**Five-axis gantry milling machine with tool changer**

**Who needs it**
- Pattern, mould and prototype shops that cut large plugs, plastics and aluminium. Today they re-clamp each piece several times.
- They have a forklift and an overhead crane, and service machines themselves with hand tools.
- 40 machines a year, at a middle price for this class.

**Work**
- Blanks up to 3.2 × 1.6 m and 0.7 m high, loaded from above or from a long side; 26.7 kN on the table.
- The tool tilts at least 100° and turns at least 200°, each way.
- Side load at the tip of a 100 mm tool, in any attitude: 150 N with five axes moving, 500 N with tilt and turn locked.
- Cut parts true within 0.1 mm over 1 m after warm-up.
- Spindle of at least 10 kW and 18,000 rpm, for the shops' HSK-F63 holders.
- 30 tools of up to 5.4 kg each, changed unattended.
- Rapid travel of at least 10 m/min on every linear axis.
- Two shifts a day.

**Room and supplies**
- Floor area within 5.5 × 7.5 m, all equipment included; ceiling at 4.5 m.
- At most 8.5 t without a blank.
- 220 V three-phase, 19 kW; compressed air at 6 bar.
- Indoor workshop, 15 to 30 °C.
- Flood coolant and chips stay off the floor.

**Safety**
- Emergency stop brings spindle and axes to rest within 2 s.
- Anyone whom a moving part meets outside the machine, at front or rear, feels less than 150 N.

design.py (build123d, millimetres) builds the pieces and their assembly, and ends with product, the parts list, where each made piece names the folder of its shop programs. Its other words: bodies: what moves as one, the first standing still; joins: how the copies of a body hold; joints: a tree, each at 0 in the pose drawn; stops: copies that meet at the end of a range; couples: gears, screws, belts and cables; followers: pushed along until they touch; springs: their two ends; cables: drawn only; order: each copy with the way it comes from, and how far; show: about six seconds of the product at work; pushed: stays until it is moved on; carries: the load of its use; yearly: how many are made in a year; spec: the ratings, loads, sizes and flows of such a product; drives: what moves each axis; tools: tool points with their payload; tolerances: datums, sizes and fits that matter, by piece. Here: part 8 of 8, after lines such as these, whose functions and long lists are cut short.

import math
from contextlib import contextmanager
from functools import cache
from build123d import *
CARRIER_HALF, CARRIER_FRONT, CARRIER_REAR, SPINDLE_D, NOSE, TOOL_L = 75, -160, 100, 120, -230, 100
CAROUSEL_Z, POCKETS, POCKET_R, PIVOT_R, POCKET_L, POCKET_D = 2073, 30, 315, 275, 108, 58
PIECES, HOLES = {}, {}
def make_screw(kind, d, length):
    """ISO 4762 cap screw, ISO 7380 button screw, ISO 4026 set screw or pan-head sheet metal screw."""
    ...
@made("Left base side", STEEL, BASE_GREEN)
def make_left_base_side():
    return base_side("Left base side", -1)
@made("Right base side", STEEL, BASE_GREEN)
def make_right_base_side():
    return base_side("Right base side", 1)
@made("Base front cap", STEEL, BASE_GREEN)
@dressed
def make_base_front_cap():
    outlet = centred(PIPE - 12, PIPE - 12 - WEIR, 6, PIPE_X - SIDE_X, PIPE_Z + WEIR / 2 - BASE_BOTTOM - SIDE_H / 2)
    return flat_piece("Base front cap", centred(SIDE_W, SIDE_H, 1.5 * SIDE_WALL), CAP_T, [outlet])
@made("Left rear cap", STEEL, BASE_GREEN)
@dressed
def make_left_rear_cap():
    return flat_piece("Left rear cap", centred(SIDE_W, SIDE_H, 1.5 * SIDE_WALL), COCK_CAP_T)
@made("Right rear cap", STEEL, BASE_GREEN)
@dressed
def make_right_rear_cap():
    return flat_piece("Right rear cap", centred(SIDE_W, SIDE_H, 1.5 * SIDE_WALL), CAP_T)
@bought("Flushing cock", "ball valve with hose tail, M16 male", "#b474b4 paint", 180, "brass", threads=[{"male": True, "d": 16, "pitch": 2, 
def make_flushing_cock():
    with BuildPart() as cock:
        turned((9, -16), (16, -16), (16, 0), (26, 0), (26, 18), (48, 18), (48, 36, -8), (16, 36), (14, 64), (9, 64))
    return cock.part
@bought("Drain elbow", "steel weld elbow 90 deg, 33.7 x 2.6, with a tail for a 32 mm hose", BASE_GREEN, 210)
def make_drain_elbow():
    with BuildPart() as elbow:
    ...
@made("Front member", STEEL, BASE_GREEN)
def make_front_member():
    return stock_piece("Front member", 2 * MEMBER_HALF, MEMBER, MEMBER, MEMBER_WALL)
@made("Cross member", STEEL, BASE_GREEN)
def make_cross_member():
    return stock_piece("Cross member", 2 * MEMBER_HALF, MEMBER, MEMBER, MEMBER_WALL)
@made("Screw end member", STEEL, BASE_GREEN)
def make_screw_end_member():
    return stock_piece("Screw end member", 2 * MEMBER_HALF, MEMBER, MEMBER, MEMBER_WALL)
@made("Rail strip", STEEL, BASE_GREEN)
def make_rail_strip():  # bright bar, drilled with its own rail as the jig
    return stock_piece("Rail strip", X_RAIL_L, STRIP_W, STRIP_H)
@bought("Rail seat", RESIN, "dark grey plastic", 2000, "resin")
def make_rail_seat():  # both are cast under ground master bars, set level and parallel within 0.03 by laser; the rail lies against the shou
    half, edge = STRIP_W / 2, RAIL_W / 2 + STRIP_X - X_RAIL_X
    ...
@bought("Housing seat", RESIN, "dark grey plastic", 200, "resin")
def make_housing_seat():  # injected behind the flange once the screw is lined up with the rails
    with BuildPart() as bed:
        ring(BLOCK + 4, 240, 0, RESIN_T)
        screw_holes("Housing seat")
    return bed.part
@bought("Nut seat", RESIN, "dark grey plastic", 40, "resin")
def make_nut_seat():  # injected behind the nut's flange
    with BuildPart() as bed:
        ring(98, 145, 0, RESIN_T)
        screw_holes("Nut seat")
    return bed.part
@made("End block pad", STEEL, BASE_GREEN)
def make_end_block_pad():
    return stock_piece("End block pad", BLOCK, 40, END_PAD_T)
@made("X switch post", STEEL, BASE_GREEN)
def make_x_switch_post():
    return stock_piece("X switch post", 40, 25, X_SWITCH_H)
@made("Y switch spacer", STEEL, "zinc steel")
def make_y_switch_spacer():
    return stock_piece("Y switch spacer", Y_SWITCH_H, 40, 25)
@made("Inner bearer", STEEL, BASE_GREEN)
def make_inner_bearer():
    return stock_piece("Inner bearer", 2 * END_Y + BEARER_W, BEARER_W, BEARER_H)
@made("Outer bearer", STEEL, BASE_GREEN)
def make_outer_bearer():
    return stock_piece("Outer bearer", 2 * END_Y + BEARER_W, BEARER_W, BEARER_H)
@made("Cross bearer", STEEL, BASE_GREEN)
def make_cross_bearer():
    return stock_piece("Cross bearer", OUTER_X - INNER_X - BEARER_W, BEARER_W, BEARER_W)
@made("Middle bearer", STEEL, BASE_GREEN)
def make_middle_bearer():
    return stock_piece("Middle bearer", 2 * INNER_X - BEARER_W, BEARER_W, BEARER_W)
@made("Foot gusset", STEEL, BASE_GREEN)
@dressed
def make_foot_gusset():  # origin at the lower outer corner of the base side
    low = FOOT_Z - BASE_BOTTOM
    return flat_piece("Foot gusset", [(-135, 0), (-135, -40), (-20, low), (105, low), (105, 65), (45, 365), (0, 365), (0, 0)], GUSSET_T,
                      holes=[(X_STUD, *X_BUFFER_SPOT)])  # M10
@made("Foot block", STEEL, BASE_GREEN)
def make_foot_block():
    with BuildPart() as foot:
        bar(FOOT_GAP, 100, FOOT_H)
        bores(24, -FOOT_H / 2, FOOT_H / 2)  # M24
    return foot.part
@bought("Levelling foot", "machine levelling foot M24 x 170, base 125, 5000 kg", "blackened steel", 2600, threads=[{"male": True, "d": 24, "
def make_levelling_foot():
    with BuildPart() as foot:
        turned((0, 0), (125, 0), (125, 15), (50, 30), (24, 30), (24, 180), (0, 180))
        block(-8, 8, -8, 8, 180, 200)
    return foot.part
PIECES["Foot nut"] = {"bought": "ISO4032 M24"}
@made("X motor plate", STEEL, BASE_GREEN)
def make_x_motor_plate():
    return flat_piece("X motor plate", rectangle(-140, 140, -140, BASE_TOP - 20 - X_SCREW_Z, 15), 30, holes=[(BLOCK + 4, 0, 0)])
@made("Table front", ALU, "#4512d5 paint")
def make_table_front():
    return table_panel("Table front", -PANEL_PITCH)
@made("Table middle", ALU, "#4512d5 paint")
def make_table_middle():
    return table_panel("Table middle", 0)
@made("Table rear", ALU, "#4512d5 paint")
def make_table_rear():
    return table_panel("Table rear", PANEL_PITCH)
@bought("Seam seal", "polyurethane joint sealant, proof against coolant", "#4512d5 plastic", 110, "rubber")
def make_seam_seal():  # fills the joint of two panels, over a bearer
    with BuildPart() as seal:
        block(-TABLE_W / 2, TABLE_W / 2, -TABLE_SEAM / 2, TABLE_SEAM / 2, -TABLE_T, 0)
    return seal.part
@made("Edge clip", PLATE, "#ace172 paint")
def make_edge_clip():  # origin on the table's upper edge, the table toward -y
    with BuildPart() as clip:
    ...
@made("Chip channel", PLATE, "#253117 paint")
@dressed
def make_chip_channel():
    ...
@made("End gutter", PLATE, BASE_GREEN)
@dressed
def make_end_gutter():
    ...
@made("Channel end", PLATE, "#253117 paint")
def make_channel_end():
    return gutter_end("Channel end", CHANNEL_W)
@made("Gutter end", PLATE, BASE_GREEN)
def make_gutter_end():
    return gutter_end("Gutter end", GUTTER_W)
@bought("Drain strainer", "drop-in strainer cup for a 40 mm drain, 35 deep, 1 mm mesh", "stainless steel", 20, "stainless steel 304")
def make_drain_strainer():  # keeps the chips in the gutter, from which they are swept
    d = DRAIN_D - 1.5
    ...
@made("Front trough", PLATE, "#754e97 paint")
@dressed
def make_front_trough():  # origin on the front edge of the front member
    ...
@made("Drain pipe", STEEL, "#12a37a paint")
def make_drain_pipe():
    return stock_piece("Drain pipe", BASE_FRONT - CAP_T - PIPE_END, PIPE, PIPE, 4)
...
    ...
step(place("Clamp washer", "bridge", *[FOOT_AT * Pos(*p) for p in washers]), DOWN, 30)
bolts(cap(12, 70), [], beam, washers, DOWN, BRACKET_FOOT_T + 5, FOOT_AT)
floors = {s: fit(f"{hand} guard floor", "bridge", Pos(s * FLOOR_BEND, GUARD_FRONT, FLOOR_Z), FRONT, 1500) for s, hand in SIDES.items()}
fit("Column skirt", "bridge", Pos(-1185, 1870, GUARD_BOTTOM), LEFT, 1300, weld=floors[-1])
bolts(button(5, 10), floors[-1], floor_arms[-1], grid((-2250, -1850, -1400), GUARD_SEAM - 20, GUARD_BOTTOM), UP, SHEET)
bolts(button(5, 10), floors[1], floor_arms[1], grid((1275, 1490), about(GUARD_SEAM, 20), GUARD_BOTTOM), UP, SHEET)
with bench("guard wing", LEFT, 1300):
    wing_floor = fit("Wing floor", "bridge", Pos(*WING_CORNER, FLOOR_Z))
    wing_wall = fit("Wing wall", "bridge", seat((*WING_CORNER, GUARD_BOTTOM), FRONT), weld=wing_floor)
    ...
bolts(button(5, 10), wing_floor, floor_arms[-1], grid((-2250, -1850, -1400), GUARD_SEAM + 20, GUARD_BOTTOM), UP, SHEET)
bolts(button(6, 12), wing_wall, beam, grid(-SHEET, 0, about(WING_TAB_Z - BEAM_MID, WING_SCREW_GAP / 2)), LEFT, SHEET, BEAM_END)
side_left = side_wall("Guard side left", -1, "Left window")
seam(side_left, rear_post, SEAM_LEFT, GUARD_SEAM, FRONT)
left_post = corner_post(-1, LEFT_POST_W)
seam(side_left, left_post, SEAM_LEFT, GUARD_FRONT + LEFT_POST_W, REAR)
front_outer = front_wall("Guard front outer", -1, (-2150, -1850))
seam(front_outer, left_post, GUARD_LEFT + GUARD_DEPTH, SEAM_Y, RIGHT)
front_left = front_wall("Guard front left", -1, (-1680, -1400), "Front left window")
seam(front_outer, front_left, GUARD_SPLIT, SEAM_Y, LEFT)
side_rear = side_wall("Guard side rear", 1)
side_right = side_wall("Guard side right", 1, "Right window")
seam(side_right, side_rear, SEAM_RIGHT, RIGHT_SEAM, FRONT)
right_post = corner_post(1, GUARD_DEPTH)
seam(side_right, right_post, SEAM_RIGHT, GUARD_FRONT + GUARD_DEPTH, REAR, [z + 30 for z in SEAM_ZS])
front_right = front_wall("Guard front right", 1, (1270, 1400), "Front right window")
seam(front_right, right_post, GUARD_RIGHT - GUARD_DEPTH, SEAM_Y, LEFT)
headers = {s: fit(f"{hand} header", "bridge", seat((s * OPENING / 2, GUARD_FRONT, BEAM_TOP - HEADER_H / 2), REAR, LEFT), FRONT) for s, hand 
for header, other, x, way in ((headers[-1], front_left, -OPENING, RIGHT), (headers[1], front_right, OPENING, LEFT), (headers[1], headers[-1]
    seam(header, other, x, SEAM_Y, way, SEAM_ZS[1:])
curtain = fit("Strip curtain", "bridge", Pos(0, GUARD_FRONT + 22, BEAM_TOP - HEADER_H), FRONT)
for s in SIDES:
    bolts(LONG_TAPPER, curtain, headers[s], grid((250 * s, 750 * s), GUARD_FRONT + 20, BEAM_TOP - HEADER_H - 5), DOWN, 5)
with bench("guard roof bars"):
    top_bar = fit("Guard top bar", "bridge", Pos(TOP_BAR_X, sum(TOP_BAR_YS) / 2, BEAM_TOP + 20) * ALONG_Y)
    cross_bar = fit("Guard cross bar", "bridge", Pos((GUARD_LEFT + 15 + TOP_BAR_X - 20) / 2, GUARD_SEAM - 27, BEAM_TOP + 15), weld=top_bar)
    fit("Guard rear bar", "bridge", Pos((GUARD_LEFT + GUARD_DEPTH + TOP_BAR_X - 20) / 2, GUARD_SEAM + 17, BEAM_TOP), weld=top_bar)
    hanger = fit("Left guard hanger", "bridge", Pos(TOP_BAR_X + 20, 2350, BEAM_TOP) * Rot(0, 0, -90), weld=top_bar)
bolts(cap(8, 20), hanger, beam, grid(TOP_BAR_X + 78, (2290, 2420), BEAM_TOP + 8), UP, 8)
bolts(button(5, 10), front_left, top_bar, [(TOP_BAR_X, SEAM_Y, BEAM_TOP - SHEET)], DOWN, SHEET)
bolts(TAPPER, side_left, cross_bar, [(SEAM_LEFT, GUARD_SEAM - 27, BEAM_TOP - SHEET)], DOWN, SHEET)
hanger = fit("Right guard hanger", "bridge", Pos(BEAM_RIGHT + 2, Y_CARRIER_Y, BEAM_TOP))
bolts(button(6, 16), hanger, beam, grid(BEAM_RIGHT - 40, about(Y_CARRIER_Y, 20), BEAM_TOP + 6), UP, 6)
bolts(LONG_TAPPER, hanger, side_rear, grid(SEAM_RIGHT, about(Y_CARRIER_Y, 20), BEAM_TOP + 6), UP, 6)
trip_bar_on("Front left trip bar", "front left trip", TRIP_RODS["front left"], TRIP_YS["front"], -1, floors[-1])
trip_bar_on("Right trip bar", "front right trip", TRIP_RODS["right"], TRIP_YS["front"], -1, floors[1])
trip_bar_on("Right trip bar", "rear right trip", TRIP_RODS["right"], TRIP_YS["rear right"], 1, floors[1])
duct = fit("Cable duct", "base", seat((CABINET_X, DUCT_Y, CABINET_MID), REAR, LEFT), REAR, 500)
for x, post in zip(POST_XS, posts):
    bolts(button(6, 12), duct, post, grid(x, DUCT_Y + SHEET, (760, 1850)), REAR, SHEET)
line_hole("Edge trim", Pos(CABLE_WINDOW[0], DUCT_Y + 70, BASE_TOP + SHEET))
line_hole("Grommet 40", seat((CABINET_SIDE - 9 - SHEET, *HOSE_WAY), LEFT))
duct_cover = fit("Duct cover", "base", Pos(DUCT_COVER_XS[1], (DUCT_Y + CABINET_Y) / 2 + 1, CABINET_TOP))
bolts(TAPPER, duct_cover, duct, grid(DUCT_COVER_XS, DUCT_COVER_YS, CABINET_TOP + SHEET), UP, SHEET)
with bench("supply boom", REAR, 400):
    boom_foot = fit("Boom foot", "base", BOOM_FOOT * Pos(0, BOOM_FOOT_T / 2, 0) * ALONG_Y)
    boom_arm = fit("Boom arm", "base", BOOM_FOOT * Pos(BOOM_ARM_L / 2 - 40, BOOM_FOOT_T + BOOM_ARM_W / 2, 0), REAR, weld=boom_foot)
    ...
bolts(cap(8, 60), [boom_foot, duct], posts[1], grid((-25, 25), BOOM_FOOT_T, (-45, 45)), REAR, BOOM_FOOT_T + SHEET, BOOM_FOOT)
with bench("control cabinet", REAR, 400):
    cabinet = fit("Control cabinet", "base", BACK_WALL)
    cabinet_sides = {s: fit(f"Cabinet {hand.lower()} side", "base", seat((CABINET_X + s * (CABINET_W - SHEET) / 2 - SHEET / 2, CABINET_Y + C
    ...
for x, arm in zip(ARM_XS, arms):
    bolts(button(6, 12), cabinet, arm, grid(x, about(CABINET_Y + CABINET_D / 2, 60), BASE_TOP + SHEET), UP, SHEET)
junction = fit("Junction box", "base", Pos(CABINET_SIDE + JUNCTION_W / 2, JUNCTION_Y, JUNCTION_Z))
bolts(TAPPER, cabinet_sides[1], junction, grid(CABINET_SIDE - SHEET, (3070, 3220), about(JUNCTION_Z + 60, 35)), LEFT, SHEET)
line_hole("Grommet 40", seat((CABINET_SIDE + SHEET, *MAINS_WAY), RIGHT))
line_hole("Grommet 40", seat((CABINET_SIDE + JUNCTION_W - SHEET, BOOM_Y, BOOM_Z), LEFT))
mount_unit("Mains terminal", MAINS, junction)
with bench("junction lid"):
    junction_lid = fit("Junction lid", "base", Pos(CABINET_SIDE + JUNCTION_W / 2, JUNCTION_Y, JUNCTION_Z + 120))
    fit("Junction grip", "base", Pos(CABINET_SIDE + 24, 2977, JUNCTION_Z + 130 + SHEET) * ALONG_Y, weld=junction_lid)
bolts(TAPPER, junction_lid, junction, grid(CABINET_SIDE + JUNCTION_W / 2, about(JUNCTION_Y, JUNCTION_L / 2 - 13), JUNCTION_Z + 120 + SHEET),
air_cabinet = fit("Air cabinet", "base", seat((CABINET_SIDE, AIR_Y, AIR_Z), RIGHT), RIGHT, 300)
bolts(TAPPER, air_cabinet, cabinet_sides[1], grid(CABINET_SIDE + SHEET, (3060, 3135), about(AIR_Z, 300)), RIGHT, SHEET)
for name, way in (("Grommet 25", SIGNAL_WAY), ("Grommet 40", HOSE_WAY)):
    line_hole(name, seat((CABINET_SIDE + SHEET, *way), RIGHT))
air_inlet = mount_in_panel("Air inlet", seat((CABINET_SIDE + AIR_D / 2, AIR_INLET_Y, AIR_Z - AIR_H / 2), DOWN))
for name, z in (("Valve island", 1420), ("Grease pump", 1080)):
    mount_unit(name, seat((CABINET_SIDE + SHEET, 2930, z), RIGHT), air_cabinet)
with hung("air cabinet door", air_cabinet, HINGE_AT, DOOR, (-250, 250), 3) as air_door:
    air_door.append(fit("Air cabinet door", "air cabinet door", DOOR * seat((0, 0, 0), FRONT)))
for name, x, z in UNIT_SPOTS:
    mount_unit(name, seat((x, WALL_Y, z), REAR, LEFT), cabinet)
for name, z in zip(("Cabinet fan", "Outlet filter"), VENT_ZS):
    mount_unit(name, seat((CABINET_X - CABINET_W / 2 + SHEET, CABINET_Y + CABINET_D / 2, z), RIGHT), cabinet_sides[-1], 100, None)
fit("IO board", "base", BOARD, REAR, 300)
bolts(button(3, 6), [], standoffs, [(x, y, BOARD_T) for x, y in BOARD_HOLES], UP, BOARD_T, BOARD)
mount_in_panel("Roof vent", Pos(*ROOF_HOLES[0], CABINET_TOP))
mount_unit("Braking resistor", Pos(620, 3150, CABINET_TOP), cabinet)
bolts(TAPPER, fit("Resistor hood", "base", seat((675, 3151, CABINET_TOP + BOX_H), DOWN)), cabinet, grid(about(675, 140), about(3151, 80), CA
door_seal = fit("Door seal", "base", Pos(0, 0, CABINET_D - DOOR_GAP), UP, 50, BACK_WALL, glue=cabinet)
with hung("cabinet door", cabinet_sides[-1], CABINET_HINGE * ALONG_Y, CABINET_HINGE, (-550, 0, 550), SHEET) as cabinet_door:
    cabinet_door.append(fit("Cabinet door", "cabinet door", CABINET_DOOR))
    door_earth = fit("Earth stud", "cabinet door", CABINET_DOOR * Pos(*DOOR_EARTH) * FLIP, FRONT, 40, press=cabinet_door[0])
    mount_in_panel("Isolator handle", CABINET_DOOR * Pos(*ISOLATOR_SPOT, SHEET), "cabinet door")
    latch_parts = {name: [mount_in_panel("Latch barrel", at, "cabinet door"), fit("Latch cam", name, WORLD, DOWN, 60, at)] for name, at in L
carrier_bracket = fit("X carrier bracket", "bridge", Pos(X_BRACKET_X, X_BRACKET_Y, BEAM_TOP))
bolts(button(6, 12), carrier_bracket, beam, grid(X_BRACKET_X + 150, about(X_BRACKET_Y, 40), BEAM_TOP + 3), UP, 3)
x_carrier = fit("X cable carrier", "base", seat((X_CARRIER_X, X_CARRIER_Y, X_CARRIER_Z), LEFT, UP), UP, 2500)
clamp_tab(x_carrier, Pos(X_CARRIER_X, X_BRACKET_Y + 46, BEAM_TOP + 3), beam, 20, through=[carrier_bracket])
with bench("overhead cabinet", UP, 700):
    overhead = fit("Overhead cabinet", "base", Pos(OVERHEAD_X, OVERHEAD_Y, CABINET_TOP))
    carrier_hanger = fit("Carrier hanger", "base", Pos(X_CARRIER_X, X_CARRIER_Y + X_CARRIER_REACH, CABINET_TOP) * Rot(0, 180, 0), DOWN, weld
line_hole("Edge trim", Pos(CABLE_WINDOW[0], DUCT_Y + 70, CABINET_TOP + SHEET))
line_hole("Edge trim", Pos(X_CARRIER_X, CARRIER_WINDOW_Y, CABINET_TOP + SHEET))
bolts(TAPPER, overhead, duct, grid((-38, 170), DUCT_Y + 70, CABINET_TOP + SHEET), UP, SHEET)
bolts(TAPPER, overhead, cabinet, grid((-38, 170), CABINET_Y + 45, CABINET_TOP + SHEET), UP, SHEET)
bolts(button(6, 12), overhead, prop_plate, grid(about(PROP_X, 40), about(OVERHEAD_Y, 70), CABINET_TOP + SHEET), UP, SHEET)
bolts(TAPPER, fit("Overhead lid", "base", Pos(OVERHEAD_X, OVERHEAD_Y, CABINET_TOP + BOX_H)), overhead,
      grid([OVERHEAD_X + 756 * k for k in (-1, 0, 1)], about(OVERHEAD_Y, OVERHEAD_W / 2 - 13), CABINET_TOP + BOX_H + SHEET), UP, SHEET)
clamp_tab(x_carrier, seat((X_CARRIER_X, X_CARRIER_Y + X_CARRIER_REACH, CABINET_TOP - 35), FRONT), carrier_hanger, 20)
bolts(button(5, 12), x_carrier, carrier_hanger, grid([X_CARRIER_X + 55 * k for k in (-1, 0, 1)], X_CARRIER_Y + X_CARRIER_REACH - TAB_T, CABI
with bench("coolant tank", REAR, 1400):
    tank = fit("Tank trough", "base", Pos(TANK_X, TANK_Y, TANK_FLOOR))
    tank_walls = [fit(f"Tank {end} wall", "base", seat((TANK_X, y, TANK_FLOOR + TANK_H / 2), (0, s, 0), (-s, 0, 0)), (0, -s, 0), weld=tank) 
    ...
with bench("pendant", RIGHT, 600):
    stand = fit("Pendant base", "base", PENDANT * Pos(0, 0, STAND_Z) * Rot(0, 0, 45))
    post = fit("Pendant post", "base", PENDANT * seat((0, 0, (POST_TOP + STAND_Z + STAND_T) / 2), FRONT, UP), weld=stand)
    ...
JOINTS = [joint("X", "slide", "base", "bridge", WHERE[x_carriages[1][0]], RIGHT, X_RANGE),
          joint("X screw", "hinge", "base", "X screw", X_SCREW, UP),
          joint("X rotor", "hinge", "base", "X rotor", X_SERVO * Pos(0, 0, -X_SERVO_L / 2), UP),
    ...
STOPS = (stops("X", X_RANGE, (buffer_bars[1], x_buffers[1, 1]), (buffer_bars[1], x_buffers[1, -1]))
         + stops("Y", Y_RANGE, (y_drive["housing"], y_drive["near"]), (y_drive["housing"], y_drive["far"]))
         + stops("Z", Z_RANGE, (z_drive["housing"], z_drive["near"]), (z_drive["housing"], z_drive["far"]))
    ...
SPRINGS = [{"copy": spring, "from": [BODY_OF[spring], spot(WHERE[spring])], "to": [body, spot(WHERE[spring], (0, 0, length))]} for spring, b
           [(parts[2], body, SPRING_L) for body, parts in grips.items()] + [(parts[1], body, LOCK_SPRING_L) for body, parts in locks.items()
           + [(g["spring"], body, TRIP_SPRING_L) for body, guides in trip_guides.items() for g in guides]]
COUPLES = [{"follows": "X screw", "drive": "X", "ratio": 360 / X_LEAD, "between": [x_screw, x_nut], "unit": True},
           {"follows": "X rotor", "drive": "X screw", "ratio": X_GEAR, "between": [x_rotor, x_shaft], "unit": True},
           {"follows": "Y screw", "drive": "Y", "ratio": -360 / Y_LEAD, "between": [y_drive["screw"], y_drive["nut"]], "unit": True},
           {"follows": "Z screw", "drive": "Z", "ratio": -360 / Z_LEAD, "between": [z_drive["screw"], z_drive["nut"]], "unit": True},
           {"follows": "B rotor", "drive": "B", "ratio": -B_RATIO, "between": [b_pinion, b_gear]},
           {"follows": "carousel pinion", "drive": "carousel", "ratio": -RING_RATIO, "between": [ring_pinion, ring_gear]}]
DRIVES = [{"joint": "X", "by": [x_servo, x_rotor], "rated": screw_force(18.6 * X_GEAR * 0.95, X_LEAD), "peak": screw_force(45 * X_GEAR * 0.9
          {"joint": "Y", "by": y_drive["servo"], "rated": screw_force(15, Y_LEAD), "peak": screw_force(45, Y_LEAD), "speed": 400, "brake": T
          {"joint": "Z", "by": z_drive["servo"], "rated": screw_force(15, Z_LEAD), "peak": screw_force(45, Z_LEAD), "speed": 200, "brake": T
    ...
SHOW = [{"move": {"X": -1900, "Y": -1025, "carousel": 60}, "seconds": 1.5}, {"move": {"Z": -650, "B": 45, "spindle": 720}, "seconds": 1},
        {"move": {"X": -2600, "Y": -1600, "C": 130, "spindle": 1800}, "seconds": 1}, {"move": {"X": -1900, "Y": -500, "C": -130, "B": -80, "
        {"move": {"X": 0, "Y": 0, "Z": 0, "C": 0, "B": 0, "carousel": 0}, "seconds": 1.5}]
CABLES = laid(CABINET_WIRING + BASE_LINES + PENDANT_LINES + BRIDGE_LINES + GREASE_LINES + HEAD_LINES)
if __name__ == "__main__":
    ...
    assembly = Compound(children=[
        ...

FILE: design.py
        *[at * make_screw("Set", 6, 8) for at in AT["Set screw M6x8, thread lock"]],  # Set screw M6x8, thread lock
        *[at * make_carousel_gear() for at in AT["Carousel gear"]],  # Carousel gear
        *[at * make_carousel_disc() for at in AT["Carousel disc"]],  # Carousel disc
        *[at * make_tool_pocket() for at in AT["Tool pocket"]],  # Tool pocket
        *[at * make_pocket_pin() for at in AT["Pocket pin"]],  # Pocket pin
        *[at * make_pocket_catch() for at in AT["Pocket catch"]],  # Pocket catch
        *[at * make_pocket_follower() for at in AT["Pocket follower"]],  # Pocket follower
        *[at * make_pin_retainer() for at in AT["Pin retainer"]],  # Pin retainer
        *[at * make_bracket_stay() for at in AT["Bracket stay"]],  # Bracket stay
        *[at * make_stay_flange() for at in AT["Stay flange"]],  # Stay flange
        *[at * make_bracket_web() for at in AT["Bracket web"]],  # Bracket web
        *[at * make_bracket_flange() for at in AT["Bracket flange"]],  # Bracket flange
        *[at * make_bracket_foot() for at in AT["Bracket foot"]],  # Bracket foot
        *[at * make_tail_rib() for at in AT["Tail rib"]],  # Tail rib
        *[at * make_changer_housing() for at in AT["Changer housing"]],  # Changer housing
        *[at * make_changer_lid() for at in AT["Changer lid"]],  # Changer lid
        *[at * make_grommet("Grommet 40") for at in AT["Grommet 40"]],  # Grommet 40
        *[at * make_screw("Sheet", 4.8, 32) for at in AT["Sheet screw 4.8x32"]],  # Sheet screw 4.8x32
        *[at * make_clamp_washer() for at in AT["Clamp washer"]],  # Clamp washer
        *[at * make_screw("Cap", 12, 70) for at in AT["Cap screw M12x70, thread lock"]],  # Cap screw M12x70, thread lock
        *[at * make_left_guard_floor() for at in AT["Left guard floor"]],  # Left guard floor
        *[at * make_right_guard_floor() for at in AT["Right guard floor"]],  # Right guard floor
        *[at * make_column_skirt() for at in AT["Column skirt"]],  # Column skirt
        *[at * make_wing_floor() for at in AT["Wing floor"]],  # Wing floor
        *[at * make_wing_wall() for at in AT["Wing wall"]],  # Wing wall
        *[at * make_rear_corner_post() for at in AT["Rear corner post"]],  # Rear corner post
        *[at * make_wing_roof() for at in AT["Wing roof"]],  # Wing roof
        *[at * make_wing_rim() for at in AT["Wing rim"]],  # Wing rim
        *[at * make_trip_frame_side() for at in AT["Trip frame side"]],  # Trip frame side
        *[at * make_trip_frame_rail() for at in AT["Trip frame rail"]],  # Trip frame rail
        *[at * make_trip_rod() for at in AT["Trip rod"]],  # Trip rod
        *[at * make_trip_sleeve() for at in AT["Trip sleeve"]],  # Trip sleeve
        *[at * make_screw("Set", 5, 8) for at in AT["Set screw M5x8, thread lock"]],  # Set screw M5x8, thread lock
        *[at * make_trip_spring() for at in AT["Trip spring"]],  # Trip spring
        *[at * make_trip_bush() for at in AT["Trip bush"]],  # Trip bush
        *[at * make_trip_collar() for at in AT["Trip collar"]],  # Trip collar
        *[at * make_trip_switch() for at in AT["Trip switch"]],  # Trip switch
        *[at * make_rear_left_trip_bar() for at in AT["Rear left trip bar"]],  # Rear left trip bar
        *[at * make_screw("Cap", 5, 12) for at in AT["Cap screw M5x12, thread lock"]],  # Cap screw M5x12, thread lock
        *[at * make_trip_bar_plug() for at in AT["Trip bar plug"]],  # Trip bar plug
        *[at * make_guard_side_left() for at in AT["Guard side left"]],  # Guard side left
        *[at * make_left_window() for at in AT["Left window"]],  # Left window
        *[at * make_left_corner_post() for at in AT["Left corner post"]],  # Left corner post
        *[at * make_left_post_cap() for at in AT["Left post cap"]],  # Left post cap
        *[at * make_corner_bumper() for at in AT["Corner bumper"]],  # Corner bumper
        *[at * make_guard_front_outer() for at in AT["Guard front outer"]],  # Guard front outer
        *[at * make_guard_front_left() for at in AT["Guard front left"]],  # Guard front left
        *[at * make_front_left_window() for at in AT["Front left window"]],  # Front left window
        *[at * make_guard_side_rear() for at in AT["Guard side rear"]],  # Guard side rear
        *[at * make_guard_side_right() for at in AT["Guard side right"]],  # Guard side right
        *[at * make_right_window() for at in AT["Right window"]],  # Right window
        *[at * make_pull_handle() for at in AT["Pull handle"]],  # Pull handle
        *[at * make_right_corner_post() for at in AT["Right corner post"]],  # Right corner post
        *[at * make_right_post_cap() for at in AT["Right post cap"]],  # Right post cap
        *[at * make_guard_front_right() for at in AT["Guard front right"]],  # Guard front right
        *[at * make_front_right_window() for at in AT["Front right window"]],  # Front right window
        *[at * make_left_header() for at in AT["Left header"]],  # Left header
        *[at * make_right_header() for at in AT["Right header"]],  # Right header
        *[at * make_strip_curtain() for at in AT["Strip curtain"]],  # Strip curtain
        *[at * make_guard_top_bar() for at in AT["Guard top bar"]],  # Guard top bar
        *[at * make_guard_cross_bar() for at in AT["Guard cross bar"]],  # Guard cross bar
        *[at * make_guard_rear_bar() for at in AT["Guard rear bar"]],  # Guard rear bar
        *[at * make_left_guard_hanger() for at in AT["Left guard hanger"]],  # Left guard hanger
        *[at * make_right_guard_hanger() for at in AT["Right guard hanger"]],  # Right guard hanger
        *[at * make_front_left_trip_bar() for at in AT["Front left trip bar"]],  # Front left trip bar
        *[at * make_right_trip_bar() for at in AT["Right trip bar"]],  # Right trip bar
        *[at * make_cable_duct() for at in AT["Cable duct"]],  # Cable duct
        *[at * make_edge_trim() for at in AT["Edge trim"]],  # Edge trim
        *[at * make_duct_cover() for at in AT["Duct cover"]],  # Duct cover

        *[at * make_boom_foot() for at in AT["Boom foot"]],  # Boom foot
        *[at * make_boom_arm() for at in AT["Boom arm"]],  # Boom arm
        *[at * make_inner_supply_duct() for at in AT["Inner supply duct"]],  # Inner supply duct
        *[at * make_outer_supply_duct() for at in AT["Outer supply duct"]],  # Outer supply duct
        *[at * make_inner_duct_lid() for at in AT["Inner duct lid"]],  # Inner duct lid
        *[at * make_outer_duct_lid() for at in AT["Outer duct lid"]],  # Outer duct lid
        *[at * make_screw("Cap", 8, 60) for at in AT["Cap screw M8x60, thread lock"]],  # Cap screw M8x60, thread lock
        *[at * make_control_cabinet() for at in AT["Control cabinet"]],  # Control cabinet
        *[at * make_cabinet_left_side() for at in AT["Cabinet left side"]],  # Cabinet left side
        *[at * make_cabinet_right_side() for at in AT["Cabinet right side"]],  # Cabinet right side
        *[at * make_door_lip() for at in AT["Door lip"]],  # Door lip
        *[at * make_earth_stud() for at in AT["Earth stud"]],  # Earth stud
        *[at * make_cable_seal() for at in AT["Cable seal"]],  # Cable seal
        *[at * make_grommet("Grommet 25") for at in AT["Grommet 25"]],  # Grommet 25
        *[at * make_board_standoff() for at in AT["Board standoff"]],  # Board standoff
        *[at * make_junction_box() for at in AT["Junction box"]],  # Junction box
        *[at * make_unit("Mains terminal") for at in AT["Mains terminal"]],  # Mains terminal
        *[at * make_junction_lid() for at in AT["Junction lid"]],  # Junction lid
        *[at * make_junction_grip() for at in AT["Junction grip"]],  # Junction grip
        *[at * make_air_cabinet() for at in AT["Air cabinet"]],  # Air cabinet
        *[at * make_air_inlet() for at in AT["Air inlet"]],  # Air inlet
        *[at * make_panel_nut() for at in AT["Panel nut"]],  # Panel nut
        *[at * make_unit("Valve island") for at in AT["Valve island"]],  # Valve island
        *[at * make_unit("Grease pump") for at in AT["Grease pump"]],  # Grease pump
        *[at * make_air_cabinet_door() for at in AT["Air cabinet door"]],  # Air cabinet door
        *[at * make_hinge_pin_leaf() for at in AT["Hinge pin leaf"]],  # Hinge pin leaf
        *[at * make_hinge_door_leaf() for at in AT["Hinge door leaf"]],  # Hinge door leaf
        *[at * make_unit("Spindle drive") for at in AT["Spindle drive"]],  # Spindle drive
        *[at * make_unit("Motion controller") for at in AT["Motion controller"]],  # Motion controller
        *[at * make_unit("Power supply") for at in AT["Power supply"]],  # Power supply
        *[at * make_unit("Main breaker") for at in AT["Main breaker"]],  # Main breaker
        *[at * make_unit("Contactor") for at in AT["Contactor"]],  # Contactor
        *[at * make_unit("Safety relay") for at in AT["Safety relay"]],  # Safety relay
        *[at * make_unit("Supply breaker") for at in AT["Supply breaker"]],  # Supply breaker
        *[at * make_unit("Chiller breaker") for at in AT["Chiller breaker"]],  # Chiller breaker
        *[at * make_unit("Pump starter") for at in AT["Pump starter"]],  # Pump starter
        *[at * make_unit("Servo amplifier") for at in AT["Servo amplifier"]],  # Servo amplifier
        *[at * make_unit("Cabinet fan") for at in AT["Cabinet fan"]],  # Cabinet fan
        *[at * make_unit("Outlet filter") for at in AT["Outlet filter"]],  # Outlet filter
        *[at * make_io_board() for at in AT["IO board"]],  # IO board
        *[at * make_screw("Button", 3, 6) for at in AT["Button screw M3x6, thread lock"]],  # Button screw M3x6, thread lock
        *[at * make_roof_vent() for at in AT["Roof vent"]],  # Roof vent
        *[at * make_unit("Braking resistor") for at in AT["Braking resistor"]],  # Braking resistor
        *[at * make_resistor_hood() for at in AT["Resistor hood"]],  # Resistor hood
        *[at * make_door_seal() for at in AT["Door seal"]],  # Door seal
        *[at * make_cabinet_door() for at in AT["Cabinet door"]],  # Cabinet door
        *[at * make_isolator_handle() for at in AT["Isolator handle"]],  # Isolator handle
        *[at * make_latch_barrel() for at in AT["Latch barrel"]],  # Latch barrel
        *[at * make_latch_cam() for at in AT["Latch cam"]],  # Latch cam
        *[at * make_x_carrier_bracket() for at in AT["X carrier bracket"]],  # X carrier bracket
        *[at * make_x_cable_carrier() for at in AT["X cable carrier"]],  # X cable carrier
        *[at * make_overhead_cabinet() for at in AT["Overhead cabinet"]],  # Overhead cabinet
        *[at * make_carrier_hanger() for at in AT["Carrier hanger"]],  # Carrier hanger
        *[at * make_overhead_lid() for at in AT["Overhead lid"]],  # Overhead lid
        *[at * make_tank_trough() for at in AT["Tank trough"]],  # Tank trough
        *[at * make_tank_front_wall() for at in AT["Tank front wall"]],  # Tank front wall
        *[at * make_tank_rear_wall() for at in AT["Tank rear wall"]],  # Tank rear wall
        *[at * make_return_spout() for at in AT["Return spout"]],  # Return spout
        *[at * make_tank_baffle() for at in AT["Tank baffle"]],  # Tank baffle
        *[at * make_tank_divider() for at in AT["Tank divider"]],  # Tank divider
        *[at * make_tank_skid() for at in AT["Tank skid"]],  # Tank skid
        *[at * make_left_ledge_cover() for at in AT["Left ledge cover"]],  # Left ledge cover
        *[at * make_rear_ledge_cover() for at in AT["Rear ledge cover"]],  # Rear ledge cover
        *[at * make_front_ledge_cover() for at in AT["Front ledge cover"]],  # Front ledge cover
        *[at * make_handle_cheek() for at in AT["Handle cheek"]],  # Handle cheek
        *[at * make_tank_handle() for at in AT["Tank handle"]],  # Tank handle
        *[at * make_tube_plug() for at in AT["Tube plug"]],  # Tube plug
        *[at * make_outer_handle_box() for at in AT["Outer handle box"]],  # Outer handle box
        *[at * make_inner_handle_box() for at in AT["Inner handle box"]],  # Inner handle box
        *[at * make_left_tank_lid() for at in AT["Left tank lid"]],  # Left tank lid
        *[at * make_lid_rib() for at in AT["Lid rib"]],  # Lid rib
        *[at * make_corner_rib() for at in AT["Corner rib"]],  # Corner rib
        *[at * make_right_tank_lid() for at in AT["Right tank lid"]],  # Right tank lid
        *[at * make_middle_tank_lid() for at in AT["Middle tank lid"]],  # Middle tank lid
        *[at * make_chip_basket() for at in AT["Chip basket"]],  # Chip basket
        *[at * make_filter_mat() for at in AT["Filter mat"]],  # Filter mat
        *[at * make_pump_lid() for at in AT["Pump lid"]],  # Pump lid
        *[at * make_unit("Spindle chiller") for at in AT["Spindle chiller"]],  # Spindle chiller
        *[at * make_unit("Coolant pump") for at in AT["Coolant pump"]],  # Coolant pump
        *[at * make_pendant_base() for at in AT["Pendant base"]],  # Pendant base
        *[at * make_castor() for at in AT["Castor"]],  # Castor
        *[at * make_screw("Cap", 10, 20) for at in AT["Cap screw M10x20, thread lock"]],  # Cap screw M10x20, thread lock
        *[at * make_elbow_gland() for at in AT["Elbow gland"]],  # Elbow gland
        *[at * make_pendant_post() for at in AT["Pendant post"]],  # Pendant post
        *[at * make_pendant_post_cap() for at in AT["Pendant post cap"]],  # Pendant post cap
        *[at * make_console_case() for at in AT["Console case"]],  # Console case
        *[at * make_beacon() for at in AT["Beacon"]],  # Beacon
        *[at * make_console_face() for at in AT["Console face"]],  # Console face
        *[at * make_emergency_stop() for at in AT["Emergency stop"]],  # Emergency stop
        *[at * make_jog_wheel() for at in AT["Jog wheel"]],  # Jog wheel
        *[at * make_cable_gland() for at in AT["Cable gland"]],  # Cable gland
        *[at * make_gland_nut() for at in AT["Gland nut"]],  # Gland nut
        *[at * make_unit("Screen") for at in AT["Screen"]],  # Screen
        *[at * make_unit("Keypad") for at in AT["Keypad"]],  # Keypad
        *[at * make_console_tray() for at in AT["Console tray"]],  # Console tray
        *[at * make_tool_cup() for at in AT["Tool cup"]],  # Tool cup
        *[at * make_unit("Remote jog handle") for at in AT["Remote jog handle"]],  # Remote jog handle
        *[at * make_handle_magnet() for at in AT["Handle magnet"]],  # Handle magnet
    ])

product = {
    "name": "Five-axis gantry mill", "yearly": 40, "pieces": PIECES, "bodies": BODIES, "joins": JOINS, "order": STEPS[0],
    "joints": JOINTS, "stops": STOPS, "springs": SPRINGS, "couples": COUPLES, "drives": DRIVES, "show": SHOW, "cables": CABLES,
    "followers": [{"joint": "pocket", "between": [followers[POCKETS // 2], tipper_fork], "pushed": True},
                  *[{"joint": body, "between": [stem, cam_box], "toward": 1} for body, (*_, stem, _) in locks.items()]],
    "tools": [{"on": tool, "at": spot(HEAD, (0, 0, NOSE - TOOL_L)), "payload_kg": 5.4}],
    "tolerances": {"together": REAMED_TOGETHER},
    "carries": [{"on": list(panels.values()), "newtons": 26700}],
    "spec": {"grams": 7400000, "size": [5122, 6797, None], "volts": 220, "watts": 19000},
}
